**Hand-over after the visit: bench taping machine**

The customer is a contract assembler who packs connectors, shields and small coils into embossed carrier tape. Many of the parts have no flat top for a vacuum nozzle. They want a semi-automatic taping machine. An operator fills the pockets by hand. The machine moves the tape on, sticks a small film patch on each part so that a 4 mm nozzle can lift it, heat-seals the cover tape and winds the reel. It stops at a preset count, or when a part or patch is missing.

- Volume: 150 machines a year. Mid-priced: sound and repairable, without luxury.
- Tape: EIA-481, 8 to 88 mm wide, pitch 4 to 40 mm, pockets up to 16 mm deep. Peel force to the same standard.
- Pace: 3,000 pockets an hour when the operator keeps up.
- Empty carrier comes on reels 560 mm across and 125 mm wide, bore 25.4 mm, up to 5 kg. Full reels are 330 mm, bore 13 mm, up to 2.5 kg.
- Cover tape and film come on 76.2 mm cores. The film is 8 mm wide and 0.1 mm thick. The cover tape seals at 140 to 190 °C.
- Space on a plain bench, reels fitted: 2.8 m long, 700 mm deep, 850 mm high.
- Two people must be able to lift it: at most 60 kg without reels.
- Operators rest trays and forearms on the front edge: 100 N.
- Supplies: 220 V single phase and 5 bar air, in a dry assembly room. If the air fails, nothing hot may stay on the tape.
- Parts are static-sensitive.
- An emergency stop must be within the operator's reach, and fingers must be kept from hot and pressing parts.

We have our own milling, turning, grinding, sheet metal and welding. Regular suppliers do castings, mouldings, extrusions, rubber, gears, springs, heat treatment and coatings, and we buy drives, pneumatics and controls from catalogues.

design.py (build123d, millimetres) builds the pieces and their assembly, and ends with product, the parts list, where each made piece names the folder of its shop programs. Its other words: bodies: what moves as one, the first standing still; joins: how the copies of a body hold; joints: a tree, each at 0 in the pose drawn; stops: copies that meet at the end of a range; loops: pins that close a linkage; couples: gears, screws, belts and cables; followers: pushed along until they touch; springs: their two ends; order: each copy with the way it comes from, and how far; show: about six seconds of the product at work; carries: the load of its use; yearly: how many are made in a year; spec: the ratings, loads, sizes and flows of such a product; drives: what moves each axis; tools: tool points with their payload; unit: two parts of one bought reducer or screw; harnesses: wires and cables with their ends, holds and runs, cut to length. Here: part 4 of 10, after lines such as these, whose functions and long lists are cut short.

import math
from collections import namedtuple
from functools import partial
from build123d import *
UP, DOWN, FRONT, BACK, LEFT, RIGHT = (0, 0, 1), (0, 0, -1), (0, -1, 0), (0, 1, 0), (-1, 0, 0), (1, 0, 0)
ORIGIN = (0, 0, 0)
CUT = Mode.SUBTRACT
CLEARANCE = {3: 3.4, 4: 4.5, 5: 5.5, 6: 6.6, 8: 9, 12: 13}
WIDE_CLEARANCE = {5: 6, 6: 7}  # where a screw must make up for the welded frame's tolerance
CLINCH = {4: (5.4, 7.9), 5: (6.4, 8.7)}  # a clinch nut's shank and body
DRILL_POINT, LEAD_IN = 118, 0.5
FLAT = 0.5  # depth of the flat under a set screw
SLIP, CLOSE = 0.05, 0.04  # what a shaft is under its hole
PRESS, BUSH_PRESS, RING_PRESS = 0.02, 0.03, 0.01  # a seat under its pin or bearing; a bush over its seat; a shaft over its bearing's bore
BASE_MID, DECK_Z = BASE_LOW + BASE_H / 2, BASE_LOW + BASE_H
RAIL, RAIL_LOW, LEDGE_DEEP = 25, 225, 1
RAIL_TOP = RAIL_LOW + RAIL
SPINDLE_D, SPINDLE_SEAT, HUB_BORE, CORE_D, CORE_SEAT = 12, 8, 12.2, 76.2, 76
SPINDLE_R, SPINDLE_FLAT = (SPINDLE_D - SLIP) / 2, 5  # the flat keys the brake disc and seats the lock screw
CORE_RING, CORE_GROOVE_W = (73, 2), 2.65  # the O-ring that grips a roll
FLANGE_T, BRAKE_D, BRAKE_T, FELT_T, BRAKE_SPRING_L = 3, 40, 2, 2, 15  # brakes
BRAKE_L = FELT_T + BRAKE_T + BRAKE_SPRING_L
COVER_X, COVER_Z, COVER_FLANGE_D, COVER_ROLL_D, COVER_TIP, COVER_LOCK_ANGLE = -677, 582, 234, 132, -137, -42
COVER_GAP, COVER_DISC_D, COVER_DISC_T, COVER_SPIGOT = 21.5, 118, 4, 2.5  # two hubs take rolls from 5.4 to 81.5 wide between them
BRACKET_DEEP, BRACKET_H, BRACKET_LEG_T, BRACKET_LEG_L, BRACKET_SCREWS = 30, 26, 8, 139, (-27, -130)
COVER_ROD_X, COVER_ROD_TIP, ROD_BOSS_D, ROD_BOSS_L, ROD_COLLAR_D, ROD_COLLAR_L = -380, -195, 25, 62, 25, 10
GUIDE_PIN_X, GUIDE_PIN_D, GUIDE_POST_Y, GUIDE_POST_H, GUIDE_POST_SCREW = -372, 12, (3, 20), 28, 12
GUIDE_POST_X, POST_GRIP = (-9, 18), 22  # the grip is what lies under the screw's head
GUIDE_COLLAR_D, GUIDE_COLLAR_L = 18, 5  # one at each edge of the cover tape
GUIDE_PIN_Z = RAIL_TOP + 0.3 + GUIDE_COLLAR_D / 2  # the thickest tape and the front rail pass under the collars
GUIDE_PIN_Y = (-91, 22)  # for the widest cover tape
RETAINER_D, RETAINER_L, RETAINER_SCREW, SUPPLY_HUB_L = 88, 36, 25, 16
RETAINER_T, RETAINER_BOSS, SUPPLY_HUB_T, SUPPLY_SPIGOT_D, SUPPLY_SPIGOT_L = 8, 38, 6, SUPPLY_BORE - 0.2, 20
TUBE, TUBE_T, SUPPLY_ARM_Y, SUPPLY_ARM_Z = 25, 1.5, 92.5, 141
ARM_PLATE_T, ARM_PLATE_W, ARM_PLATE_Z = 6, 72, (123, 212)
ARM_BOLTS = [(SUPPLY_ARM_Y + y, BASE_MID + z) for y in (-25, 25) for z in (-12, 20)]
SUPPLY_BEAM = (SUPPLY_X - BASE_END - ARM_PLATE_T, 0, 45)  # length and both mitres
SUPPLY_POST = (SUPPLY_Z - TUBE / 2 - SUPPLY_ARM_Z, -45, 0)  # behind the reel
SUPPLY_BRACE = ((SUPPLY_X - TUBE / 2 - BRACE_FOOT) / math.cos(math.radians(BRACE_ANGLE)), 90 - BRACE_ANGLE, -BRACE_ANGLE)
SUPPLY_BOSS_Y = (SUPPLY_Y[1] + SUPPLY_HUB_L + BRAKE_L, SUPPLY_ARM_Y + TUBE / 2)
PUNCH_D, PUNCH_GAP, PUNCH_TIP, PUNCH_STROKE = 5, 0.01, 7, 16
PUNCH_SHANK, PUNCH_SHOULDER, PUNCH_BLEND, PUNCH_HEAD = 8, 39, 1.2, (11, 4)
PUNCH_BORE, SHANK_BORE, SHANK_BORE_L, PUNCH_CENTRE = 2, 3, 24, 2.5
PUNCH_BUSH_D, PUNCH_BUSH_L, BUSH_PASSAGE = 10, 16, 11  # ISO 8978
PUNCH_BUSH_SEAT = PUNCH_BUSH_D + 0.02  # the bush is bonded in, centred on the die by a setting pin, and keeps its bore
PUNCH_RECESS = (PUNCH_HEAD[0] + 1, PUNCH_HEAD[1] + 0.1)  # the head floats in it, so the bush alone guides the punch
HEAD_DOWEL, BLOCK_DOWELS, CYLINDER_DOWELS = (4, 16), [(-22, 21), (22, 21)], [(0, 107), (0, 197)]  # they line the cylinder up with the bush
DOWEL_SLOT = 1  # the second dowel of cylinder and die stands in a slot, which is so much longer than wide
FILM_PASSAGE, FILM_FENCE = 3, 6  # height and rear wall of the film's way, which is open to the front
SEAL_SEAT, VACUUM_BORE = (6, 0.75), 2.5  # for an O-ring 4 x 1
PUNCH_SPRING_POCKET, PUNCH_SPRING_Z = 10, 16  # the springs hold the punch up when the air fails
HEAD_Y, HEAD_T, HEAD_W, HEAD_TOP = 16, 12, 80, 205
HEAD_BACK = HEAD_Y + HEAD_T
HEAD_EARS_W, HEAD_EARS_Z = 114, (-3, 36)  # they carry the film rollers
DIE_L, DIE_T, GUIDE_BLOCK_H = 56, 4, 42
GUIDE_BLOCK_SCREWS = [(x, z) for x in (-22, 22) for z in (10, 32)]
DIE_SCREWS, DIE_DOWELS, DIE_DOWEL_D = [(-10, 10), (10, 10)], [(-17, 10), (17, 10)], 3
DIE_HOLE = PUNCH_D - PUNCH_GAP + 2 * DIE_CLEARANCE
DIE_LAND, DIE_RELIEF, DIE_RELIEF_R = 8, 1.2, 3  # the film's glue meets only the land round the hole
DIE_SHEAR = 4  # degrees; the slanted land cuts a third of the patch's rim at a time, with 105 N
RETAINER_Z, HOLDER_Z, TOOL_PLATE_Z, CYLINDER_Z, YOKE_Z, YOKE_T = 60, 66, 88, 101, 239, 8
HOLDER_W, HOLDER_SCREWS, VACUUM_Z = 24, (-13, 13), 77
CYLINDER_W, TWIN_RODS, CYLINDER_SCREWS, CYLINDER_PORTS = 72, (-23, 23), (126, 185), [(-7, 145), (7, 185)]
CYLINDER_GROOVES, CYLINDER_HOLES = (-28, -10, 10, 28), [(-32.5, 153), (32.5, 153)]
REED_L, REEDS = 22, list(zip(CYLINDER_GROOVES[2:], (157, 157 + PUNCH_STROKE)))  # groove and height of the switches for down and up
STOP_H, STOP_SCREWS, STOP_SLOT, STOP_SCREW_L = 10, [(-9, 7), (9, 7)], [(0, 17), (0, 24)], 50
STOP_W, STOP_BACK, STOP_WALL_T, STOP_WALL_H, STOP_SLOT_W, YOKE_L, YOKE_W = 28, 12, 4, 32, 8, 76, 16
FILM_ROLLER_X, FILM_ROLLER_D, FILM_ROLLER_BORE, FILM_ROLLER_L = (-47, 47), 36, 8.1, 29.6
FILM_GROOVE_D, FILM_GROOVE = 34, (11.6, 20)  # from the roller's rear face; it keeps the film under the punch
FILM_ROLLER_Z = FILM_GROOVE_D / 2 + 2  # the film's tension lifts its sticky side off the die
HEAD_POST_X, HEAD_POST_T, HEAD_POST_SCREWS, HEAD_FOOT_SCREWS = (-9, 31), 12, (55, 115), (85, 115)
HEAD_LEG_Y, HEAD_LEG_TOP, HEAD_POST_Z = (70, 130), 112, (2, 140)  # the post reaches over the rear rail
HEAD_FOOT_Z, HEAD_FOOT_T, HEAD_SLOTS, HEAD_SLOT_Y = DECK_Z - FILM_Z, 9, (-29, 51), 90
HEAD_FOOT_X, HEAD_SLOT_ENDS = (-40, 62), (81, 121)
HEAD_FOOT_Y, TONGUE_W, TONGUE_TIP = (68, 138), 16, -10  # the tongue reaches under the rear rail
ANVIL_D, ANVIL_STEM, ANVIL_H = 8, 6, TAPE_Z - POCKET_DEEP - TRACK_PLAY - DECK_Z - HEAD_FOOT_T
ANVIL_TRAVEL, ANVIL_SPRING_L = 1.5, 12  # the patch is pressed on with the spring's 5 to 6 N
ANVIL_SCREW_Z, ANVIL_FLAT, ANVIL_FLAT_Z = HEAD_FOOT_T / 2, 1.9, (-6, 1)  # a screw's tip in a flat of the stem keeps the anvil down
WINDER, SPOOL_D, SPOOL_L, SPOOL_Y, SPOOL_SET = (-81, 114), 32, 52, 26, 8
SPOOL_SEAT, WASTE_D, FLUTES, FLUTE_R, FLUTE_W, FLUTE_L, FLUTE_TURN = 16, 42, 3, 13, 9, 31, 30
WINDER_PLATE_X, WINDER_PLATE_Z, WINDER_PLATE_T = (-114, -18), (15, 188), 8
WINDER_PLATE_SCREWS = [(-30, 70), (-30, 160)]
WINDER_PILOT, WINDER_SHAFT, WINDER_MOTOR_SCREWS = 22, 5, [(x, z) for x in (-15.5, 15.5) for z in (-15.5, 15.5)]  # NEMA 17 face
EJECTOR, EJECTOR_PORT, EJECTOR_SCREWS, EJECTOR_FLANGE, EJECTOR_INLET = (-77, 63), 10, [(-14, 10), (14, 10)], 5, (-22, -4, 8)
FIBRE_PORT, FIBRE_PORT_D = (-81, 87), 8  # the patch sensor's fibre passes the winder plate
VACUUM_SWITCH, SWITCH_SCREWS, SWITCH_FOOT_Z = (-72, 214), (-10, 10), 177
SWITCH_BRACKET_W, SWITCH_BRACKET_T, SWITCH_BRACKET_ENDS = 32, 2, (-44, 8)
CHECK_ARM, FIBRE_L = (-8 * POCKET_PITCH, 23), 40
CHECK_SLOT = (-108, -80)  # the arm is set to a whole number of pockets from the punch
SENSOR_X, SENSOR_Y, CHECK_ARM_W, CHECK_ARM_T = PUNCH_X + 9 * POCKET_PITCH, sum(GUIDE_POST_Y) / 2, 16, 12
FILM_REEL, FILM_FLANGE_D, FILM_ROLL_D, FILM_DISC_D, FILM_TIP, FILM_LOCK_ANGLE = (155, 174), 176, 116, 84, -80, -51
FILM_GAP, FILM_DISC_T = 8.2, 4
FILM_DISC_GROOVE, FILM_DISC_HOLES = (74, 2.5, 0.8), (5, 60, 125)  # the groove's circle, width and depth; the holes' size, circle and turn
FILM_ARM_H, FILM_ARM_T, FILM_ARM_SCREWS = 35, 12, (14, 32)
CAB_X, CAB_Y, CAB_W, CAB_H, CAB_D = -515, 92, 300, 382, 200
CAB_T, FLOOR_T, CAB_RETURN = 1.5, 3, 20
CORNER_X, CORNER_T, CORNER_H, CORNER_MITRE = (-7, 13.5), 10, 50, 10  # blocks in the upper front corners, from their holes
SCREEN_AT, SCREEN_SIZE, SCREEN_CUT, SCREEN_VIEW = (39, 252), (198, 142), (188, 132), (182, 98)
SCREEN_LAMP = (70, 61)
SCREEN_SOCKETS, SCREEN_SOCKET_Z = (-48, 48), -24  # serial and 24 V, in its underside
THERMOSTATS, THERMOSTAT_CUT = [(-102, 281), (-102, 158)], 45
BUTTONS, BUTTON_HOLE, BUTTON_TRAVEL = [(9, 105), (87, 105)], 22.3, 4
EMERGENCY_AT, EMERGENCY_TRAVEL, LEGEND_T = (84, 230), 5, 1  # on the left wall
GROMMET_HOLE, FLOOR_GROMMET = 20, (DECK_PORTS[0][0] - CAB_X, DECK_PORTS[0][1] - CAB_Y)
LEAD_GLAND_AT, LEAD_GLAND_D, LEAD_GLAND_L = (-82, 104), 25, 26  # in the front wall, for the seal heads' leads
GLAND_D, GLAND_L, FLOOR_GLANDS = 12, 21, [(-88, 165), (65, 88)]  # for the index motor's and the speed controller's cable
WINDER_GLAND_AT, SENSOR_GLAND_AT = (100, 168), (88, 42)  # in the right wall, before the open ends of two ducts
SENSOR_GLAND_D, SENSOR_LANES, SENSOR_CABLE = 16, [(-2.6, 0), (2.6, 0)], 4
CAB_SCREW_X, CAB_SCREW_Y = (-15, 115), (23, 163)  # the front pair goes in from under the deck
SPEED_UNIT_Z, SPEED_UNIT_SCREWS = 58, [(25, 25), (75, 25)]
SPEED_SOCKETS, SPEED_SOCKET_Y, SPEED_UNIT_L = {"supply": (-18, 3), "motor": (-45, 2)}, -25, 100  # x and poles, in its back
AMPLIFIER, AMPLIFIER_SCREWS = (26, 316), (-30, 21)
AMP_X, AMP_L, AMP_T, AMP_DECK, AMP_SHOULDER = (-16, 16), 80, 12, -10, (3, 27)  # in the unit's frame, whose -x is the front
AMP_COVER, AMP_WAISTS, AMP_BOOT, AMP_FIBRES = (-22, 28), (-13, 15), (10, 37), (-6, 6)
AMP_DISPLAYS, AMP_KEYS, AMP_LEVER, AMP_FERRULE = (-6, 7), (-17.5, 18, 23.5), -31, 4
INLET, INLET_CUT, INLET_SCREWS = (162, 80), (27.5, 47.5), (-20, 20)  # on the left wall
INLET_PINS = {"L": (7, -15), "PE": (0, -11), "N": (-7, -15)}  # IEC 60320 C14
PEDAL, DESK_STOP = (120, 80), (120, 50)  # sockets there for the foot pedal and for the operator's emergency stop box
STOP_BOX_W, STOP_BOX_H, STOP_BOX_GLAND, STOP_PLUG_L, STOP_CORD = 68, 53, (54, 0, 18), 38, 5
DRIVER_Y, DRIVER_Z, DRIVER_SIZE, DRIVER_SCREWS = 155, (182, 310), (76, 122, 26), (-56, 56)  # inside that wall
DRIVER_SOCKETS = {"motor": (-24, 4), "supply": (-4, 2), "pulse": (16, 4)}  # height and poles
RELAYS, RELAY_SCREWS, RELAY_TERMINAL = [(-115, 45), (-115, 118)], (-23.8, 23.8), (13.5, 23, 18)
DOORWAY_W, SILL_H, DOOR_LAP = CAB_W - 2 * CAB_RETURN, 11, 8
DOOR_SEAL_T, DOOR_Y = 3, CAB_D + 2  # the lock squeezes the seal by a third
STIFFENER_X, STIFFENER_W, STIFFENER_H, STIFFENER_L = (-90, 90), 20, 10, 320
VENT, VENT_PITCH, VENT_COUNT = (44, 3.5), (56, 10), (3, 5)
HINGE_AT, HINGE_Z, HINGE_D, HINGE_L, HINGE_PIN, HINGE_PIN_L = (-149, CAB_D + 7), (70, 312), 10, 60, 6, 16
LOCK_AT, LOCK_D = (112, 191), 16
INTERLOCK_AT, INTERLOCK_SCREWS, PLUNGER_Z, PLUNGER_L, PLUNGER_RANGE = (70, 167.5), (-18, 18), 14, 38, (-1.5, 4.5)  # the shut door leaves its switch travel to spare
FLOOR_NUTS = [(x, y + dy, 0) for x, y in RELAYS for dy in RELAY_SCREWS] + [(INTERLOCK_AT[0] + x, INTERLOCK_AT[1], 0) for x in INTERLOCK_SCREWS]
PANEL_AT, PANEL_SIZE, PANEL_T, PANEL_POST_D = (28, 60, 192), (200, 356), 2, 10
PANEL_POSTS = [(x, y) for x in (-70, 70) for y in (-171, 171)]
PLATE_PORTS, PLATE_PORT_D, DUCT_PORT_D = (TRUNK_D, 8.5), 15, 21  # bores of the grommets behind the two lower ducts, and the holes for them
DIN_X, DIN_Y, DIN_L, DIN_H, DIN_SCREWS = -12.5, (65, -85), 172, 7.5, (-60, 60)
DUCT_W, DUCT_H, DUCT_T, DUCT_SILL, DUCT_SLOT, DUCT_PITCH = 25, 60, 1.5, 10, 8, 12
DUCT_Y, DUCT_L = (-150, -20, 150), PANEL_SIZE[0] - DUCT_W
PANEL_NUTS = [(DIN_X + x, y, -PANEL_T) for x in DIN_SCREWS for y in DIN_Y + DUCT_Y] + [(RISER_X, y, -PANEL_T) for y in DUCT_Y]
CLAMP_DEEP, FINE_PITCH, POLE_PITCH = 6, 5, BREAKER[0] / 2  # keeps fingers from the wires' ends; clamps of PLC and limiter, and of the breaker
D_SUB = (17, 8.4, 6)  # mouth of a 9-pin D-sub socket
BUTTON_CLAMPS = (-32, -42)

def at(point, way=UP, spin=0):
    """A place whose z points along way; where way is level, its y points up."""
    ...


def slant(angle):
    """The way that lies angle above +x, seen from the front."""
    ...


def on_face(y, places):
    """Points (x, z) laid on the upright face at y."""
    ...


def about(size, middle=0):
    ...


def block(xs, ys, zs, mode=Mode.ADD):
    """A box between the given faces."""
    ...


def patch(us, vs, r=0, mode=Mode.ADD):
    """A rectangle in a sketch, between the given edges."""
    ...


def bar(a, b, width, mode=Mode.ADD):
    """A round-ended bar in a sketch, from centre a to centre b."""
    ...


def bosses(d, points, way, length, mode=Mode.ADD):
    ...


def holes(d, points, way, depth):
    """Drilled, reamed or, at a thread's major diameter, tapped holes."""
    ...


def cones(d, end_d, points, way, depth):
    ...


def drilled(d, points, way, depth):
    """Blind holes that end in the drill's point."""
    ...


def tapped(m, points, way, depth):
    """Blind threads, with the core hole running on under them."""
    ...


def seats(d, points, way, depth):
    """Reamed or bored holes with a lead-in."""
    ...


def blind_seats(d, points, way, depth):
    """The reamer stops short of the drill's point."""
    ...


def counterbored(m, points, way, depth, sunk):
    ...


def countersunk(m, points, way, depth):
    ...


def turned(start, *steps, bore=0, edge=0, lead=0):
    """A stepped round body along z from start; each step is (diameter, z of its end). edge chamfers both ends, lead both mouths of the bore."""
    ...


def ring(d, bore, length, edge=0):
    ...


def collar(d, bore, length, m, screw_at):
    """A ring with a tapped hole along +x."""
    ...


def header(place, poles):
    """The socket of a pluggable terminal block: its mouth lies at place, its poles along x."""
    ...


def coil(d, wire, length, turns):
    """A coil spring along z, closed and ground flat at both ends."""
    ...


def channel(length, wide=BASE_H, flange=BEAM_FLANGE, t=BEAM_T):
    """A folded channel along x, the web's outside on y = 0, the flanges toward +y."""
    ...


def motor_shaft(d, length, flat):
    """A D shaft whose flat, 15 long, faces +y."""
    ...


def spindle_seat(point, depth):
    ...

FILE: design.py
def make_cover_hub():
    """Its spigot passes through a flange into the 3 inch core of the roll."""
    with BuildPart() as hub:
        turned(0, (COVER_DISC_D, COVER_DISC_T), (CORE_SEAT, COVER_DISC_T + FLANGE_T + COVER_SPIGOT), bore=HUB_BORE, edge=0.5)
    return hub.part


def make_film_hub():
    """A disc and a seat for the 3 inch core of the roll, whose middle lies on z = 0."""
    with BuildPart() as hub:
        turned(BRAKE_L - HEAD_BACK, (FILM_DISC_D, -FILM_GAP / 2 - FLANGE_T), (CORE_SEAT, -CORE_GROOVE_W / 2), (CORE_RING[0], CORE_GROOVE_W / 2), (CORE_SEAT, FILM_GAP / 2),
               bore=HUB_BORE, edge=0.5)
    return hub.part


def make_film_disc():
    (groove, wide, deep), (d, circle, turn) = FILM_DISC_GROOVE, FILM_DISC_HOLES
    with BuildPart() as disc:
        turned(0, (FILM_DISC_D, FILM_DISC_T), bore=HUB_BORE, edge=0.5)
        with BuildSketch(Plane.XY.offset(FILM_DISC_T)):
            Circle((groove + wide) / 2)
            Circle((groove - wide) / 2, mode=CUT)
        extrude(amount=-deep, mode=CUT)
        with PolarLocations(circle / 2, 3, turn):
            Hole(d / 2)
    return disc.part


def make_cover_flange():
    return ring(COVER_FLANGE_D, CORE_D, FLANGE_T)


def make_film_flange():
    return ring(FILM_FLANGE_D, CORE_D, FLANGE_T)


def make_brake_felt():
    return ring(BRAKE_D, SPINDLE_D + 0.5, FELT_T)


def make_brake_disc():
    with BuildSketch() as hole:
        Circle(SPINDLE_R + 0.2)
        patch((SPINDLE_FLAT + 0.2, SPINDLE_D), about(SPINDLE_D), mode=CUT)
    with BuildPart() as disc:
        turned(0, (BRAKE_D, BRAKE_T))
        extrude(hole.sketch, BRAKE_T, mode=CUT)
    return disc.part


def make_brake_spring():
    return coil(15, 1.2, BRAKE_SPRING_L, 5)


def make_guide_post():
    middle, pin = sum(GUIDE_POST_Y) / 2, GUIDE_PIN_Z - RAIL_TOP
    with BuildPart() as post:
        block(GUIDE_POST_X, GUIDE_POST_Y, (0, GUIDE_POST_H))
        seats(GUIDE_PIN_D, [(0, GUIDE_POST_Y[0], pin)], BACK, RAIL)
        holes(4, [(0, middle, pin)], UP, GUIDE_POST_H)
        counterbored(4, [(GUIDE_POST_SCREW, middle, GUIDE_POST_H)], DOWN, GUIDE_POST_H, GUIDE_POST_H - POST_GRIP)
    return post.part


def make_guide_pin():
    """The cover tape turns under it, between two collars, toward the shoes; z is the machine's y."""
    with BuildPart() as pin:
        turned(GUIDE_PIN_Y[0], (GUIDE_PIN_D - CLOSE, GUIDE_PIN_Y[1]), edge=0.5)
    return pin.part


def make_guide_collar():
    return collar(GUIDE_COLLAR_D, GUIDE_PIN_D, GUIDE_COLLAR_L, 3, GUIDE_COLLAR_L / 2)


# ======== Supply arm

def tube(length, start, end):
    """Square tube along x; start and end are the mitres, about y, of the cuts through its axis."""
    with BuildPart() as piece:
        with BuildSketch(Plane.YZ.offset(-2 * TUBE)):
            RectangleRounded(TUBE, TUBE, 2 * TUBE_T)
            RectangleRounded(TUBE - 2 * TUBE_T, TUBE - 2 * TUBE_T, TUBE_T, mode=CUT)
        extrude(amount=length + 4 * TUBE)
        split(bisect_by=Plane(ORIGIN, z_dir=slant(start)), keep=Keep.TOP)
        split(bisect_by=Plane((length, 0, 0), z_dir=slant(end)), keep=Keep.BOTTOM)
    return piece.part


def make_supply_beam():
    return tube(*SUPPLY_BEAM)


def make_supply_post():
    return tube(*SUPPLY_POST)


def make_supply_brace():
    return tube(*SUPPLY_BRACE)


def make_supply_plate():
    with BuildPart() as plate:
        with BuildSketch(Plane.YZ):
            patch(about(ARM_PLATE_W), [z - BASE_MID for z in ARM_PLATE_Z], 4)
        extrude(amount=ARM_PLATE_T)
        holes(CLEARANCE[6], [(0, y - SUPPLY_ARM_Y, z - BASE_MID) for y, z in ARM_BOLTS], RIGHT, ARM_PLATE_T)
    return plate.part


def make_supply_boss():
    depth = SUPPLY_BOSS_Y[1] - SUPPLY_BOSS_Y[0]
    with BuildPart() as boss:
        block(about(TUBE), (0, depth), about(TUBE))
        spindle_seat(ORIGIN, depth)
    return boss.part


def make_supply_hub():
    with BuildPart() as piece:
        turned(-SUPPLY_SPIGOT_L, (SUPPLY_SPIGOT_D, 0), (RETAINER_D, SUPPLY_HUB_T), (BRAKE_D, SUPPLY_HUB_L), bore=HUB_BORE, edge=1)
    return piece.part


def make_supply_retainer():
    with BuildPart() as piece:
        turned(-SUPPLY_SPIGOT_L, (SUPPLY_SPIGOT_D, 0), (RETAINER_D, RETAINER_T), (RETAINER_BOSS, RETAINER_L), bore=HUB_BORE, edge=1)
        chamfer(piece.edges().filter_by(GeomType.CIRCLE).group_by(SortBy.RADIUS)[-1].sort_by(Axis.Z)[-1], 3)
        holes(6, [(0, 0, RETAINER_SCREW)], RIGHT, RETAINER_D)
    return piece.part


# ======== Patch station

def make_head_plate():
    with BuildPart() as plate:
        with BuildSketch(Plane.XZ) as outline:
            patch(about(HEAD_W), (HEAD_EARS_Z[0], HEAD_TOP))
            patch(about(HEAD_EARS_W), HEAD_EARS_Z, 3)
            fillet(outline.vertices().filter_by(lambda v: math.isclose(abs(v.X), HEAD_W / 2) and math.isclose(v.Y, HEAD_EARS_Z[1])), 6)
        extrude(amount=-HEAD_T)
        holes(4, on_face(0, GUIDE_BLOCK_SCREWS), BACK, HEAD_T)
        seats(HEAD_DOWEL[0] - PRESS, on_face(0, BLOCK_DOWELS + CYLINDER_DOWELS), BACK, HEAD_T)
        holes(6, [(x, 0, FILM_ROLLER_Z) for x in FILM_ROLLER_X], BACK, HEAD_T)
        holes(5, on_face(0, [(0, z) for z in CYLINDER_SCREWS] + WINDER_PLATE_SCREWS + [(x, FILM_REEL[1]) for x in FILM_ARM_SCREWS]), BACK, HEAD_T)
        counterbored(5, [(x, 0, z) for x in HEAD_POST_X for z in HEAD_POST_SCREWS], BACK, HEAD_T, 6)
    return plate.part


def make_head_post():
    (front, back), (throat, top), low = HEAD_LEG_Y, HEAD_POST_Z, HEAD_FOOT_Z + HEAD_FOOT_T
    with BuildPart() as post:
        with BuildSketch(Plane.YZ) as side:
            Polygon((HEAD_BACK, throat), (front, throat), (front, low), (back, low), (back, HEAD_LEG_TOP), (HEAD_BACK, top), align=None)
            fillet(side.vertices().sort_by_distance((front, throat))[0], 6)
        extrude(amount=HEAD_POST_T / 2, both=True)
        tapped(5, [(0, HEAD_BACK, z) for z in HEAD_POST_SCREWS], BACK, 13)
        tapped(5, [(0, y, low) for y in HEAD_FOOT_SCREWS], UP, 15)
    return post.part


def make_head_foot():
    """Its tongue keeps the anvil under the punch, wherever the station is set."""
    with BuildPart() as foot:
        with BuildSketch() as outline:
            patch(HEAD_FOOT_X, HEAD_FOOT_Y, 3)
            patch(about(TONGUE_W), (TONGUE_TIP, HEAD_SLOT_Y), 3)
            fillet(outline.vertices().sort_by_distance((0, HEAD_FOOT_Y[0]))[:2], 8)
            for x in HEAD_SLOTS:  # the station slides to the middle of each tape width
                bar(*[(x, y) for y in HEAD_SLOT_ENDS], CLEARANCE[5], CUT)
        extrude(amount=HEAD_FOOT_T)
        counterbored(5, [(x, y, 0) for x in HEAD_POST_X for y in HEAD_FOOT_SCREWS], UP, HEAD_FOOT_T, 6)
        holes(ANVIL_STEM, [ORIGIN], UP, HEAD_FOOT_T)
        holes(3, [(0, 0, ANVIL_SCREW_Z)], FRONT, -TONGUE_TIP)
    return foot.part


def make_anvil():
    """It bears the pocket on its spring while the patch is pressed on; like the punch, it is changed with the tape, and lifts out when its screw is slack."""
    with BuildPart() as anvil:
        turned(ANVIL_TRAVEL - HEAD_FOOT_T, (ANVIL_STEM - SLIP, ANVIL_SPRING_L), (ANVIL_D, ANVIL_H), edge=0.5)
        block(about(ANVIL_D), (ANVIL_FLAT, ANVIL_D), ANVIL_FLAT_Z, CUT)
    return anvil.part


def make_anvil_spring():
    return coil(7.6, 0.6, ANVIL_SPRING_L, 5)


def make_guide_block():
    """With its four screws out it comes off its dowels to the front, with the die on it and the punch in its bush."""
    with BuildPart() as guide:
        block(about(DIE_L), about(2 * HEAD_Y), (0, GUIDE_BLOCK_H))
        block(about(DIE_L), (-HEAD_Y, FILM_FENCE), (0, FILM_PASSAGE), CUT)
        holes(PUNCH_BUSH_SEAT, [ORIGIN], UP, GUIDE_BLOCK_H)
        holes(BUSH_PASSAGE, [(0, 0, FILM_PASSAGE + PUNCH_BUSH_L)], UP, GUIDE_BLOCK_H)
        holes(PUNCH_SPRING_POCKET, [(x, 0, PUNCH_SPRING_Z) for x in HOLDER_SCREWS], UP, GUIDE_BLOCK_H)
        counterbored(4, on_face(-HEAD_Y, GUIDE_BLOCK_SCREWS), BACK, 2 * HEAD_Y, 5)
        blind_seats(HEAD_DOWEL[0] + PRESS, on_face(HEAD_Y, BLOCK_DOWELS), FRONT, HEAD_DOWEL[1] - HEAD_T + 1)
        tapped(3, [(x, y, 0) for x, y in DIE_SCREWS], UP, 9)
        blind_seats(DIE_DOWEL_D - PRESS, [(x, y, 0) for x, y in DIE_DOWELS], UP, 9)
    return guide.part


def make_punch_bush():
    with BuildPart() as bush:
        turned(0, (PUNCH_BUSH_D, PUNCH_BUSH_L), bore=PUNCH_D, edge=0.4)
        cones(PUNCH_D + 2, PUNCH_D, [(0, 0, PUNCH_BUSH_L)], DOWN, 2)  # leads the punch in
    return bush.part


def shear_outline():
    """The corners (x, z) of what is cut from the die's land to slant it."""
    left, right = about(DIE_LAND)
    return [(left, DIE_T), (left, 0), (right, -DIE_LAND * math.tan(math.radians(DIE_SHEAR))), (right, DIE_T)]


def make_die_plate():
    with BuildPart() as die:
        block(about(DIE_L), about(2 * HEAD_Y - 1), (-DIE_T, 0))
        with BuildSketch():
            for hand in (-1, 1):
                patch((hand * DIE_LAND / 2, hand * DIE_L), (-2 * HEAD_Y, FILM_FENCE), DIE_RELIEF_R)
        extrude(amount=-DIE_RELIEF, mode=CUT)
        with BuildSketch(Plane.XZ):
            Polygon(*shear_outline(), align=None)
        extrude(amount=HEAD_Y, both=True, mode=CUT)
        holes(DIE_HOLE, [ORIGIN], DOWN, DIE_T)
        holes(DIE_DOWEL_D, [(*DIE_DOWELS[0], 0)], DOWN, DIE_T)  # tapped onto the m6 dowels, without play
        with BuildSketch(), Locations(DIE_DOWELS[1]):
            SlotCenterToCenter(DOWEL_SLOT, DIE_DOWEL_D)
        extrude(amount=-DIE_T, mode=CUT)
        countersunk(3, [(x, y, -DIE_T) for x, y in DIE_SCREWS], UP, DIE_T)
    return die.part


def make_punch():
    """A shouldered punch after ISO 8020, bored for the vacuum; its flat face cuts the patch, carries it and presses it on."""
    with BuildPart() as punch:
        turned(PUNCH_TIP, (PUNCH_D - PUNCH_GAP, PUNCH_SHOULDER), (PUNCH_SHANK, HOLDER_Z - PUNCH_HEAD[1]), (PUNCH_HEAD[0], HOLDER_Z), bore=PUNCH_BORE)
        fillet(punch.edges().sort_by_distance((0, PUNCH_D / 2, PUNCH_SHOULDER))[0], PUNCH_BLEND)
        fillet(punch.edges().sort_by_distance((0, PUNCH_SHANK / 2, HOLDER_Z - PUNCH_HEAD[1]))[0], 0.5)
        chamfer(punch.edges().sort_by_distance((0, PUNCH_HEAD[0] / 2, HOLDER_Z))[0], LEAD_IN)  # slides under the O-ring
        drilled(SHANK_BORE, [(0, 0, HOLDER_Z)], DOWN, SHANK_BORE_L)
        cones(PUNCH_CENTRE, 0, [(0, 0, PUNCH_TIP)], UP, PUNCH_CENTRE * math.sqrt(3) / 2)
    return punch.part


def make_punch_retainer():
    """Its T-slot is open to the front: the punch leaves with the guide block, and the cylinder stays on."""
    thick = HOLDER_Z - RETAINER_Z
    with BuildPart() as retainer:
        block(about(DIE_L), about(HOLDER_W), (0, thick))
        for wide, deep in ((CLEARANCE[PUNCH_SHANK], thick), PUNCH_RECESS):
            with BuildSketch(Plane.XY.offset(thick)):
                bar((0, 0), (0, -HOLDER_W), wide)
            extrude(amount=-deep, mode=CUT)
        holes(CLEARANCE[4], [(x, 0, 0) for x in HOLDER_SCREWS], UP, thick)
    return retainer.part


def make_punch_spring():
    """Its upper end sits round the head of a retainer screw."""
    return coil(9.5, 0.8, RETAINER_Z - PUNCH_SPRING_Z, 12)


def make_punch_holder():
    high, port = TOOL_PLATE_Z - HOLDER_Z, VACUUM_Z - HOLDER_Z
    with BuildPart() as holder:
        block(about(40), about(HOLDER_W), (0, high))
        holes(CLEARANCE[4], [(x, 0, 0) for x in HOLDER_SCREWS], UP, high)
        holes(SEAL_SEAT[0], [ORIGIN], UP, SEAL_SEAT[1])
        drilled(VACUUM_BORE, [ORIGIN], UP, port + 2)
        holes(PUNCH_BORE, [(0, 0, port)], FRONT, HOLDER_W)
        tapped(5, [(0, -HOLDER_W / 2, port)], BACK, 5.5)
    return holder.part


def make_punch_cylinder():
    with BuildPart() as body:
        with BuildSketch(Plane.XY.offset(CYLINDER_Z)):
            RectangleRounded(CYLINDER_W, 2 * HEAD_Y, 2)
            with Locations(*[(x, 0) for x in TWIN_RODS]):
                Circle(5.03, mode=CUT)
            with Locations(*[(x, -HEAD_Y) for x in CYLINDER_GROOVES]):  # sensor grooves
                Rectangle(4, 8, mode=CUT)
        extrude(amount=HEAD_TOP - CYLINDER_Z)
        counterbored(5, [(0, -HEAD_Y, z) for z in CYLINDER_SCREWS], BACK, 2 * HEAD_Y, 6)
        holes(4, on_face(-HEAD_Y, CYLINDER_HOLES), BACK, 2 * HEAD_Y)
        seats(HEAD_DOWEL[0] + PRESS, on_face(HEAD_Y, CYLINDER_DOWELS[:1]), FRONT, 6)
        with BuildSketch(Plane.XZ.offset(-HEAD_Y)), Locations(CYLINDER_DOWELS[1]):
            SlotCenterToCenter(DOWEL_SLOT, HEAD_DOWEL[0] + PRESS, rotation=90)
        extrude(amount=6, mode=CUT)
        holes(5, [(CYLINDER_W / 2, y, z) for y, z in CYLINDER_PORTS], LEFT, 5)
        holes(3, [(x, y, HEAD_TOP) for x, y in STOP_SCREWS], DOWN, 8)
    return body.part


def make_punch_cylinder_rods():
    with BuildPart() as rods:
        block(about(CYLINDER_W - 2), about(2 * HEAD_Y - 4), (TOOL_PLATE_Z, CYLINDER_Z - 2))
        bosses(10, [(x, 0, TOOL_PLATE_Z) for x in TWIN_RODS], UP, YOKE_Z - TOOL_PLATE_Z)
        holes(5, [(x, 0, YOKE_Z) for x in TWIN_RODS], DOWN, 12)
        holes(4, [(x, 0, TOOL_PLATE_Z) for x in HOLDER_SCREWS], UP, 11)
    return rods.part


def make_reed_switch():
    with BuildPart() as switch:
        block(about(4), (0, 4), about(REED_L))
    return switch.part


def make_stop_yoke():
    with BuildPart() as yoke:
        with BuildSketch():
            RectangleRounded(YOKE_L, YOKE_W, 3)
        extrude(amount=YOKE_T)
        countersunk(5, [(x, 0, YOKE_T) for x in TWIN_RODS], DOWN, YOKE_T)
        holes(8, [ORIGIN], UP, YOKE_T)
    return yoke.part


def make_stop_block():
    """The stop screw lands on it; the wall with its sight slot keeps fingers out."""
    with BuildPart() as stop:
        block(about(STOP_W), (-HEAD_Y, STOP_BACK), (0, STOP_H))
        block(about(STOP_W), (-HEAD_Y, STOP_WALL_T - HEAD_Y), (0, STOP_WALL_H))
        with BuildSketch(Plane.XZ):
            bar(*STOP_SLOT, STOP_SLOT_W)
        extrude(amount=HEAD_Y, mode=CUT)
        counterbored(3, [(x, y, STOP_H) for x, y in STOP_SCREWS], DOWN, STOP_H, 4)
    return stop.part


def make_film_roller():
    with BuildPart() as roller:
        turned(0, (FILM_ROLLER_D, FILM_GROOVE[0]), (FILM_GROOVE_D, FILM_GROOVE[1]), (FILM_ROLLER_D, FILM_ROLLER_L), bore=FILM_ROLLER_BORE, edge=1)
    return roller.part

def make_winder_plate():
    with BuildPart() as plate:
        block(WINDER_PLATE_X, (0, WINDER_PLATE_T), WINDER_PLATE_Z)
        holes(WINDER_PILOT, on_face(0, [WINDER]), BACK, WINDER_PLATE_T)
        holes(EJECTOR_PORT, on_face(0, [EJECTOR]), BACK, WINDER_PLATE_T)
        countersunk(3, [(WINDER[0] + x, 0, WINDER[1] + z) for x, z in WINDER_MOTOR_SCREWS], BACK, WINDER_PLATE_T)
        holes(CLEARANCE[5], on_face(0, WINDER_PLATE_SCREWS), BACK, WINDER_PLATE_T)
        with BuildSketch(Plane.XZ):
            bar(*[(x, CHECK_ARM[1]) for x in CHECK_SLOT], CLEARANCE[5])
        extrude(amount=-WINDER_PLATE_T, mode=CUT)
        holes(3, [(EJECTOR[0] + x, 0, EJECTOR[1] + z) for x, z in EJECTOR_SCREWS], BACK, WINDER_PLATE_T)
        seats(FIBRE_PORT_D, on_face(0, [FIBRE_PORT]), BACK, WINDER_PLATE_T)
        holes(3, [(VACUUM_SWITCH[0] + x, 0, SWITCH_FOOT_Z) for x in SWITCH_SCREWS], BACK, WINDER_PLATE_T)
    return plate.part


def make_winder_motor():
    with BuildPart() as motor:
        block(about(42.3), about(42.3), (-40, 0))
        chamfer(motor.edges().filter_by(Axis.Z), 4.5)
        bosses(WINDER_PILOT - SLIP, [ORIGIN], UP, 2)
        holes(3, [(x, y, 0) for x, y in WINDER_MOTOR_SCREWS], DOWN, 4.5)
        holes(5.1, [(0, 0, 2)], DOWN, 20)
    return motor.part


def make_winder_motor_shaft():
    return motor_shaft(WINDER_SHAFT, 24, FLAT)


def make_waste_spool():
    """The film's end is led along a flute and clamped under the screw in the face; a blade in a flute cuts the full roll off."""
    with BuildPart() as spool:
        turned(0, (SPOOL_D, SPOOL_L), edge=1)
        with BuildSketch(Plane.XY.offset(SPOOL_L)), PolarLocations(FLUTE_R + FLUTE_W / 2, FLUTES, FLUTE_TURN):
            SlotCenterToCenter(FLUTE_W, FLUTE_W)
        extrude(amount=-FLUTE_L, mode=CUT)
        blind_seats(WINDER_SHAFT, [ORIGIN], UP, SPOOL_SEAT)
        holes(4, [(0, 0, SPOOL_SET)], BACK, SPOOL_D)
        tapped(5, [(0, 0, SPOOL_L)], DOWN, 14)
    return spool.part


def make_switch_bracket():
    low = SWITCH_FOOT_Z - VACUUM_SWITCH[1]
    with BuildPart() as bracket:
        with BuildSketch():
            patch(about(SWITCH_BRACKET_W), SWITCH_BRACKET_ENDS, 2)
        extrude(amount=SWITCH_BRACKET_T)
        holes(CLEARANCE[3], [(x, y, 0) for x in SWITCH_SCREWS for y in (0, low)], UP, SWITCH_BRACKET_T)
    return bracket.part


def make_check_arm():
    with BuildPart() as arm:
        block(about(CHECK_ARM_W), (-CHECK_ARM_W / 2, HEAD_BACK), about(CHECK_ARM_T))
        holes(6, [(0, 0, -CHECK_ARM_T / 2)], UP, CHECK_ARM_T)
        tapped(5, [(0, HEAD_BACK, 0)], FRONT, 13)
    return arm.part


def make_film_arm():
    with BuildPart() as arm:
        with BuildSketch(Plane.XZ):
            Circle(FILM_ARM_H / 2)
            patch((FILM_ARM_SCREWS[0] - 9 - FILM_REEL[0], 0), about(FILM_ARM_H))
        extrude(amount=-FILM_ARM_T)
        spindle_seat(ORIGIN, FILM_ARM_T)
        holes(CLEARANCE[5], [(x - FILM_REEL[0], 0, 0) for x in FILM_ARM_SCREWS], BACK, FILM_ARM_T)
    return arm.part


# ======== Cabinet

def make_cabinet_shell():
    with BuildPart() as shell:
        with BuildSketch():
            patch(about(CAB_W), (0, CAB_D), 2 * CAB_T)
            patch(about(CAB_W - 2 * CAB_T), (CAB_T, CAB_D - CAB_T), CAB_T, CUT)
            patch(about(DOORWAY_W), about(4 * CAB_T, CAB_D), mode=CUT)
        extrude(amount=CAB_H)
        with BuildSketch(Plane.XZ):  # front
            with Locations(SCREEN_AT):
                Rectangle(*SCREEN_CUT)
            with Locations(*THERMOSTATS):
                Rectangle(THERMOSTAT_CUT, THERMOSTAT_CUT)
            with Locations(*BUTTONS):
                Circle(BUTTON_HOLE / 2)
            with Locations(LEAD_GLAND_AT):
                Circle(LEAD_GLAND_D / 2 + 0.1)
            with Locations((COVER_ROD_X - CAB_X, COVER_Z - DECK_Z)):
                Circle(CLEARANCE[6] / 2)
        extrude(amount=-CAB_T, mode=CUT)
        with BuildSketch(Plane.YZ.offset(-CAB_W / 2)):  # left wall
            with Locations(INLET):
                Rectangle(*INLET_CUT)
            with Locations(*[(INLET[0] + y, INLET[1]) for y in INLET_SCREWS]):
                Circle(CLEARANCE[3] / 2)
            with Locations(PEDAL, DESK_STOP):
                Circle(16.2 / 2)
            with Locations(EMERGENCY_AT):
                Circle(BUTTON_HOLE / 2)
            with Locations(*[(y, SPEED_UNIT_Z + z) for y, z in SPEED_UNIT_SCREWS], *[(DRIVER_Y, z + dz) for z in DRIVER_Z for dz in DRIVER_SCREWS]):
                Circle(CLEARANCE[4] / 2)
            with Locations(*[(BRACKET_DEEP / 2, COVER_Z - DECK_Z + z) for z in BRACKET_SCREWS]):
                Circle(CLEARANCE[5] / 2)
        extrude(amount=CAB_T, mode=CUT)
        holes(CLEARANCE[3], [(CAB_W / 2, AMPLIFIER[0], AMPLIFIER[1] + z) for z in AMPLIFIER_SCREWS], LEFT, CAB_T)
        for d, place in ((GLAND_D, WINDER_GLAND_AT), (SENSOR_GLAND_D, SENSOR_GLAND_AT)):
            holes(d + 0.2, [(CAB_W / 2, *place)], LEFT, CAB_T)
    return shell.part


def make_cabinet_roof():
    with BuildPart() as roof:
        with BuildSketch():
            patch(about(CAB_W - 2 * CAB_T), (CAB_T, CAB_D - CAB_T), CAB_T)
        extrude(amount=-CAB_T)
    return roof.part


def make_corner_block():
    """Welded to two walls and the roof, it takes the screw of the cover rod or of the cover bracket; its mitre clears the bend."""
    (free, corner), z = CORNER_X, COVER_Z - DECK_Z - CAB_H + CAB_T
    with BuildPart() as piece:
        with BuildSketch():
            Polygon((free, 0), (corner - CORNER_T * math.tan(math.radians(CORNER_MITRE)), 0), (corner, CORNER_T), (free, CORNER_T), align=None)
        extrude(amount=-CORNER_H)
        holes(6, [(0, 0, z)], BACK, CORNER_T)
        holes(5, [(0, 0, z + BRACKET_SCREWS[0])], BACK, CORNER_T)
    return piece.part


def make_cabinet_floor():
    with BuildPart() as floor:
        with BuildSketch():
            patch(about(CAB_W - 2 * CAB_T), (CAB_T, CAB_D - CAB_T), CAB_T)
        extrude(amount=FLOOR_T)
        holes(GROMMET_HOLE, [(*FLOOR_GROMMET, 0)], UP, FLOOR_T)
        holes(GLAND_D + 0.2, [(x, y, 0) for x, y in FLOOR_GLANDS], UP, FLOOR_T)
        for d, y in zip((CLINCH[5][0], WIDE_CLEARANCE[5]), CAB_SCREW_Y):
            holes(d, [(x, y, 0) for x in CAB_SCREW_X], UP, FLOOR_T)
        holes(CLINCH[4][0], FLOOR_NUTS, UP, FLOOR_T)
    return floor.part


def make_door_sill():
    with BuildPart() as sill:
        block(about(DOORWAY_W), about(SILL_H), (0, CAB_T))
    return sill.part


def doorway(lap, mode=Mode.ADD):
    """The opening between the sills in a sketch, lap larger all round."""
    patch(about(DOORWAY_W + 2 * lap), (SILL_H - lap, CAB_H - SILL_H + lap), 3, mode)


def make_cabinet_door():
    """Its inner face lies on y = 0."""
    with BuildPart() as door:
        with BuildSketch(Plane.XZ):
            doorway(DOOR_LAP)
            with Locations(LOCK_AT):
                Circle(LOCK_D / 2 + 0.1, mode=CUT)
            with Locations(*[(0, z) for z in HINGE_Z]), GridLocations(*VENT_PITCH, *VENT_COUNT):
                SlotOverall(*VENT, mode=CUT)
        extrude(amount=-CAB_T)
    return door.part


def make_door_seal():
    with BuildPart() as seal:
        with BuildSketch(Plane.XZ):
            doorway(DOOR_LAP)
            doorway(0, CUT)
        extrude(amount=DOOR_SEAL_T)
    return seal.part


def make_door_stiffener():
    with BuildPart() as stiffener:
        channel(STIFFENER_L, STIFFENER_W, STIFFENER_H, CAB_T)
    return stiffener.part


def make_hinge_frame_leaf():
    with BuildPart() as leaf:
        turned(-HINGE_L / 2, (HINGE_D, 0), (HINGE_PIN, HINGE_PIN_L))
        chamfer(leaf.edges().sort_by(Axis.Z)[-1], 1)
        fillet(leaf.edges().sort_by(Axis.Z)[0], 4)
        block((2, 4.5), (CAB_D - HINGE_AT[1], 0), (5 - HINGE_L / 2, -1))
    return leaf.part


def make_hinge_door_leaf():
    with BuildPart() as leaf:
        turned(0, (HINGE_D, HINGE_L / 2))
        fillet(leaf.edges().sort_by(Axis.Z)[-1], 4)
        block((0, 2 * HINGE_D), (DOOR_Y + CAB_T - HINGE_AT[1], 0), (1, HINGE_L / 2 - 5))
        holes(HINGE_PIN + 0.1, [ORIGIN], UP, HINGE_PIN_L + 1)
    return leaf.part


def make_lock_barrel():
    with BuildPart() as barrel:
        turned(-11, (LOCK_D, 0), (21, 3), bore=10.1, edge=0.5)
    return barrel.part


def make_lock_cam():
    catch = CAB_D - DOOR_Y - 2 * CAB_T - SLIP  # just behind the shell's return
    with BuildPart() as cam:
        turned(-13.2, (14, -11.1), (10, 3))
        block((-15, 0), about(12), (-13.2, -11.2))
        block((-15, -13), about(12), (-13.2, catch - 2))
        with BuildSketch(Plane.YZ.offset(-13)):  # its ramps draw the door onto the seal
            Polygon((-6, catch - 3), (6, catch - 3), (6, catch - 2), (1.5, catch), (-1.5, catch), (-6, catch - 2), align=None)
        extrude(amount=-10)
        block(about(1.5), about(7), (-4, 3), CUT)  # keyway
    return cam.part


def make_panel_post():
    length = PANEL_AT[1] - PANEL_T - CAB_T
    with BuildPart() as post:
        turned(-length, (PANEL_POST_D, 0), edge=0.5)
        tapped(4, [ORIGIN], DOWN, 11)
    return post.part


def make_mounting_plate():
    with BuildPart() as plate:
        with BuildSketch():
            RectangleRounded(*PANEL_SIZE, 3)
            with Locations(*[(DIN_X, y) for y in DUCT_Y[:2]]):
                Circle(PLATE_PORT_D / 2, mode=CUT)
        extrude(amount=-PANEL_T)
        holes(CLEARANCE[4], [(x, y, 0) for x, y in PANEL_POSTS], DOWN, PANEL_T)
        holes(CLINCH[4][0], PANEL_NUTS, UP, PANEL_T)
    return plate.part


def make_door_switch():
    with BuildPart() as switch:
        block(about(24), about(34), (0, 24))
        block(about(48), about(16), (0, 3))
        fillet(switch.edges().filter_by(Axis.Z), 1.5)
        holes(CLEARANCE[4], [(x, 0, 0) for x in INTERLOCK_SCREWS], UP, 3)
        holes(6.1, [(0, 17, PLUNGER_Z)], FRONT, 27)
    return switch.part


def make_door_switch_plunger():
    return ring(6, 0, PLUNGER_L, 1)


# ======== Controls: a panel unit seats on z = 0 and faces +z

def clamp_frame(w, h, rim):
    with BuildPart() as frame:
        block(about(w + 2 * rim), about(h + 2 * rim), (-CAB_T - 10, -CAB_T))
        block(about(w), about(h), (-20, 0), CUT)
    return frame.part


def make_touch_panel():
    with BuildPart() as housing:
        with BuildSketch():
            RectangleRounded(*SCREEN_SIZE, 4)
        extrude(amount=7)
        chamfer(housing.edges().group_by(Axis.Z)[-1], 1)
        block(about(SCREEN_CUT[0] - 0.6), about(SCREEN_CUT[1] - 0.6), (-36, 0))
        block(about(SCREEN_VIEW[0]), about(SCREEN_VIEW[1]), (5.5, 7), CUT)
        holes(4, [(*SCREEN_LAMP, 7)], DOWN, 0.5)  # window of the power lamp
        serial, supply = (at((x, 0.3 - SCREEN_CUT[1] / 2, SCREEN_SOCKET_Z), FRONT) for x in SCREEN_SOCKETS)
        with Locations(serial):
            Box(*D_SUB[:2], 2 * D_SUB[2], mode=CUT)
        header(supply, 3)
    return housing.part


def make_touch_screen():
    with BuildPart() as screen:
        block(about(SCREEN_VIEW[0]), about(SCREEN_VIEW[1]), (5.5, 6.7))
    return screen.part


def make_touch_panel_clamp():
    return clamp_frame(SCREEN_CUT[0] - 0.6, SCREEN_CUT[1] - 0.6, 4)


def make_temperature_controller():
    with BuildPart() as case:
        block(about(48), about(48), (0, 11))
        chamfer(case.edges().group_by(Axis.Z)[-1], 1.5)
        block(about(36), about(26, 6), (10.4, 11), CUT)
        block(about(44.4), about(44.4), (-84, 0))
        with Locations((0, 0, -84)), GridLocations(35, 6.2, 2, 6):  # screw terminals
            Box(10, 5.3, 10, mode=CUT)
    return case.part


def make_temperature_display():
    with BuildPart() as display:
        block(about(36), about(26, 6), (10.4, 11))
    return display.part


def make_temperature_keys():
    with BuildPart() as keys:
        block(about(39), about(6, -16), (11, 11.2))
        with Locations((0, -16, 11.6)), GridLocations(10, 1, 4, 1):
            Box(8, 5, 0.8)
    return keys.part


def make_temperature_clamp():
    return clamp_frame(44.4, 44.4, 2)


def make_button_body():
    with BuildPart() as body:
        turned(-22, (22, 0), (29.5, 11), edge=1)
        block(about(10), about(19), (-50, -22))  # contact block
        holes(3.6, [(0, 9.5, z) for z in BUTTON_CLAMPS], FRONT, CLAMP_DEEP)
        holes(22.6, [(0, 0, 11)], DOWN, 5 + BUTTON_TRAVEL)
        holes(8.1, [(0, 0, 11)], DOWN, 28)
    return body.part


def make_button_nut():
    return ring(29, 22, 6, 0.5)


def make_button_cap():
    with BuildPart() as cap:
        turned(-10, (8, 6), (22.5, 12), edge=0.6)
    return cap.part


def make_emergency_body():
    with BuildPart() as body:
        turned(-13, (22, 0), (29.5, 11), edge=1)
        holes(18.3, [(0, 0, 11)], DOWN, EMERGENCY_TRAVEL + 5)
    return body.part


def make_stop_box():
    """The box with its button's collar and its cord's gland."""
    with BuildPart() as box:
        with BuildSketch():
            RectangleRounded(STOP_BOX_W, STOP_BOX_W, 6)
        extrude(amount=STOP_BOX_H)
        fillet(box.edges().group_by(Axis.Z)[-1], 2)
        with Locations((0, 0, STOP_BOX_H)):
            add(make_emergency_body())
            with GridLocations(STOP_BOX_W - 14, STOP_BOX_W - 14, 2, 2):  # the lid's screws
                Cylinder(3.5, 8, mode=CUT)
        bosses(16, [STOP_BOX_GLAND], LEFT, STOP_BOX_GLAND[0] - STOP_BOX_W / 2)
        holes(STOP_CORD, [STOP_BOX_GLAND], LEFT, CLAMP_DEEP)
    return box.part


def make_stop_plug():
    """Its ring nut screws onto the socket."""
    with BuildPart() as plug:
        turned(3, (18.5, 13), (15, 30), (11, STOP_PLUG_L), edge=0.5)
        holes(16, [(0, 0, 3)], UP, 7)
        bosses(13, [(0, 0, 10)], DOWN, 8.5)
        holes(2, [(x, 0, 0) for x in (-3.8, 3.8)], UP, 9)
        holes(STOP_CORD, [(0, 0, STOP_PLUG_L)], DOWN, CLAMP_DEEP)
    return plug.part


def make_emergency_contacts():
    with BuildPart() as contacts:
        block(about(29.5), about(29.5), (-19, -13))
        block(about(10), about(38), (-47, -19))
        with Locations((0, 0, -39)), GridLocations(1, 38, 1, 2):  # wire entries
            Box(4.5, 2 * CLAMP_DEEP, 4.5, mode=CUT)
        holes(6.5, [(0, y, -47) for y in (-14, 14)], UP, 2)
    return contacts.part


def make_emergency_head():
    with BuildPart() as head:
        turned(6, (18.2, 20), (40, 39))
        fillet(head.edges().sort_by(Axis.Z)[-1], 9.5)
    return head.part


def make_emergency_plate():
    return ring(60, BUTTON_HOLE, LEGEND_T)


def make_speed_controller():
    """x = 0 is the cabinet's left wall, which its front plate overlaps."""
    with BuildPart() as unit:
        block((-86, 35), about(101), (0, 6))
        fillet(unit.edges().filter_by(Axis.Z), 2)
        block((-80, 0), about(96), (-SPEED_UNIT_L, 0))
        for x, poles in SPEED_SOCKETS.values():
            header(Pos(x, SPEED_SOCKET_Y, -SPEED_UNIT_L), poles)
        block((-66, -20), (16, 36), (5, 6), CUT)
        holes(4, [(0, z, -y) for y, z in SPEED_UNIT_SCREWS], LEFT, 8)
        with Locations((-80, 0, -50)), GridLocations(1, 9, 1, 9):  # cooling ribs
            Box(6, 4, 80, mode=CUT)
    return unit.part


def make_speed_display():
    with BuildPart() as display:
        block((-66, -20), (16, 36), (5, 6))
    return display.part


def make_speed_key():
    return ring(8, 0, 1.5, 0.4)


def make_speed_lamp():
    return ring(5, 0, 1, 0.4)


def make_speed_screw():
    with BuildPart() as head:
        turned(0, (6, 2), edge=0.6)
        with Locations((0, 0, 2)), PolarLocations(0, 2, 0, 180):
            Box(3.2, 0.8, 2, mode=CUT)
    return head.part


def make_speed_knob():
    with BuildPart() as knob:
        turned(0, (20, 3), (15, 16), edge=1)
    return knob.part


def make_fibre_amplifier():
    """It lies on its side: displays and keys face the front under a hinged cover, the fibres are clamped below, the cables leave on top."""
    (front, back), (low, top), (neck, shoulder), middle = AMP_X, about(AMP_L), AMP_SHOULDER, AMP_T / 2
    with BuildPart() as amplifier:
        with BuildSketch() as side:
            patch(AMP_X, (low, shoulder), 1.5)
            patch((front, neck), (0, top))
            chamfer(side.vertices().group_by(Axis.Y)[-1], 3)
            patch((front, AMP_DECK), AMP_COVER, mode=CUT)
            patch((back - 3, back), about(35, -5), mode=CUT)  # foot for a 35 top-hat rail
        extrude(amount=AMP_T)
        block((front, AMP_DECK), (0, top), about(4, middle), CUT)  # between the cover's hinge lugs
        for y in AMP_WAISTS:
            block(AMP_X, about(2, y), (AMP_T - 2, AMP_T), CUT)
        block((AMP_DECK + 3, back - 6), (AMP_WAISTS[0] + 3, AMP_WAISTS[1] - 3), (AMP_T, AMP_T + 2))  # lid of the bus connector
        bosses(8.5, [(AMP_BOOT[0], shoulder, middle)], BACK, AMP_BOOT[1] - shoulder)
        bosses(6, [(x, low, middle) for x in AMP_FIBRES], FRONT, AMP_FERRULE)
        holes(CLEARANCE[3], [(0, y, 0) for y in AMPLIFIER_SCREWS], UP, AMP_T)
    return amplifier.part


def make_amplifier_cover():
    low, top = AMP_COVER
    with BuildPart() as cover:
        block((AMP_X[0], AMP_DECK), AMP_COVER, (0, AMP_T))
        chamfer(cover.edges().filter_by(Axis.Z).group_by(Axis.X)[0], 1.2)
        block((AMP_X[0] + 1, AMP_DECK), (low + 1.5, top - 1.5), (1, AMP_T - 1), CUT)
        block((AMP_X[0] + 1.5, AMP_DECK), (top, top + 7), about(4, AMP_T / 2))
    return cover.part


def make_amplifier_display():
    with BuildPart() as display:
        block((-1, 0), about(11), about(8))
    return display.part


def make_amplifier_key():
    with BuildPart() as key:
        block((-2.5, 0), about(3.5), about(7))
        chamfer(key.edges().group_by(Axis.X)[0], 0.5)
    return key.part


def make_amplifier_lever():
    """It clamps the fibres."""
    with BuildPart() as clamp:
        block((-2, 0), about(11), about(6))
        block((-4, 0), (2.5, 5.5), about(6))
    return clamp.part


def make_mains_inlet():
    """C14 inlet with fuse drawer and switch."""
    with BuildPart() as inlet:
        with BuildSketch():
            RectangleRounded(31, 51.5, 2)
            SlotOverall(50, 12)
        extrude(amount=3)
        block(about(INLET_CUT[0] - 0.4), about(INLET_CUT[1] - 0.4), (-24, 0))
        block(about(24), about(16, -13.5), (-14, 3), CUT)
        for x, y in INLET_PINS.values():
            block(about(2, x), about(4, y), (-32, -2))
        block(about(19), about(11, 14), (3, 6))
        countersunk(3, [(x, 0, 3) for x in INLET_SCREWS], DOWN, 3)
    return inlet.part


def make_pedal_socket():
    with BuildPart() as socket:
        turned(-10, (16, 0), (19, 2.5), (16, 10))
        holes(13.2, [(0, 0, 10)], DOWN, 9)
        bosses(2, [(-3.8, 0, -14), (3.8, 0, -14)], UP, 22)
    return socket.part


def make_solid_state_relay():
    with BuildPart() as relay:
        block(about(45), about(60), (0, 23))
        for y in RELAY_SCREWS:
            block(about(11), about(14, y), (3, 23), CUT)
        holes(CLEARANCE[4], [(0, y, 0) for y in RELAY_SCREWS], UP, 3)
        x, y, z = RELAY_TERMINAL
        with Locations((0, 0, z + 5)), GridLocations(2 * x + 4, 2 * y, 2, 2):  # terminals, open to the side
            Box(15, 11, 10, mode=CUT)
    return relay.part


def make_stepper_driver():
    """It lies flat on the wall that cools it; its sockets face -x."""
    wide, long, high = DRIVER_SIZE
    with BuildPart() as driver:
        block(about(wide), about(long), (0, 4))
        block(about(wide), about(long - 24), (0, high))
        holes(CLEARANCE[4], [(0, y, 0) for y in DRIVER_SCREWS], UP, 4)
        for y, poles in DRIVER_SOCKETS.values():
            header(at((-wide / 2, y, high / 2), LEFT), poles)
        with Locations((6, 0, high)), GridLocations(7, 1, 8, 1):  # cooling ribs
            Box(4, long, 8, mode=CUT)
    return driver.part


def make_din_rail():
    """Top-hat rail 35 x 7.5, EN 60715."""
    with BuildPart() as piece:
        block(about(DIN_L), about(27), (0, DIN_H))
        block(about(DIN_L), about(35), (DIN_H - 1, DIN_H))
        block(about(DIN_L), about(25), (1, DIN_H), CUT)
        holes(CLEARANCE[4], [(x, 0, 0) for x in DIN_SCREWS], UP, 1)
    return piece.part


def make_duct(length, screws, branches=(), ports=()):
    """A slotted wiring duct along x; its fingers are broken out on the +y side where the branches meet it, and its floor is drilled at the ports."""
    with BuildPart() as duct:
        block(about(length), about(DUCT_W), (0, DUCT_H - DUCT_T))
        block(about(length), about(DUCT_W - 2 * DUCT_T), (DUCT_T, DUCT_H), CUT)
        with GridLocations(DUCT_PITCH, 1, (length - 20) // (2 * DUCT_PITCH) * 2 + 1, 1):
            block(about(DUCT_SLOT), about(DUCT_W), (DUCT_SILL, DUCT_H), CUT)
        for x in branches:
            block(about(DUCT_W, x), (0, DUCT_W), (DUCT_SILL, DUCT_H), CUT)
        for x in ports:
            holes(DUCT_PORT_D, [(x, 0, 0)], UP, DUCT_T)
        holes(CLEARANCE[4], [(x, 0, 0) for x in screws], UP, DUCT_T)
    return duct.part
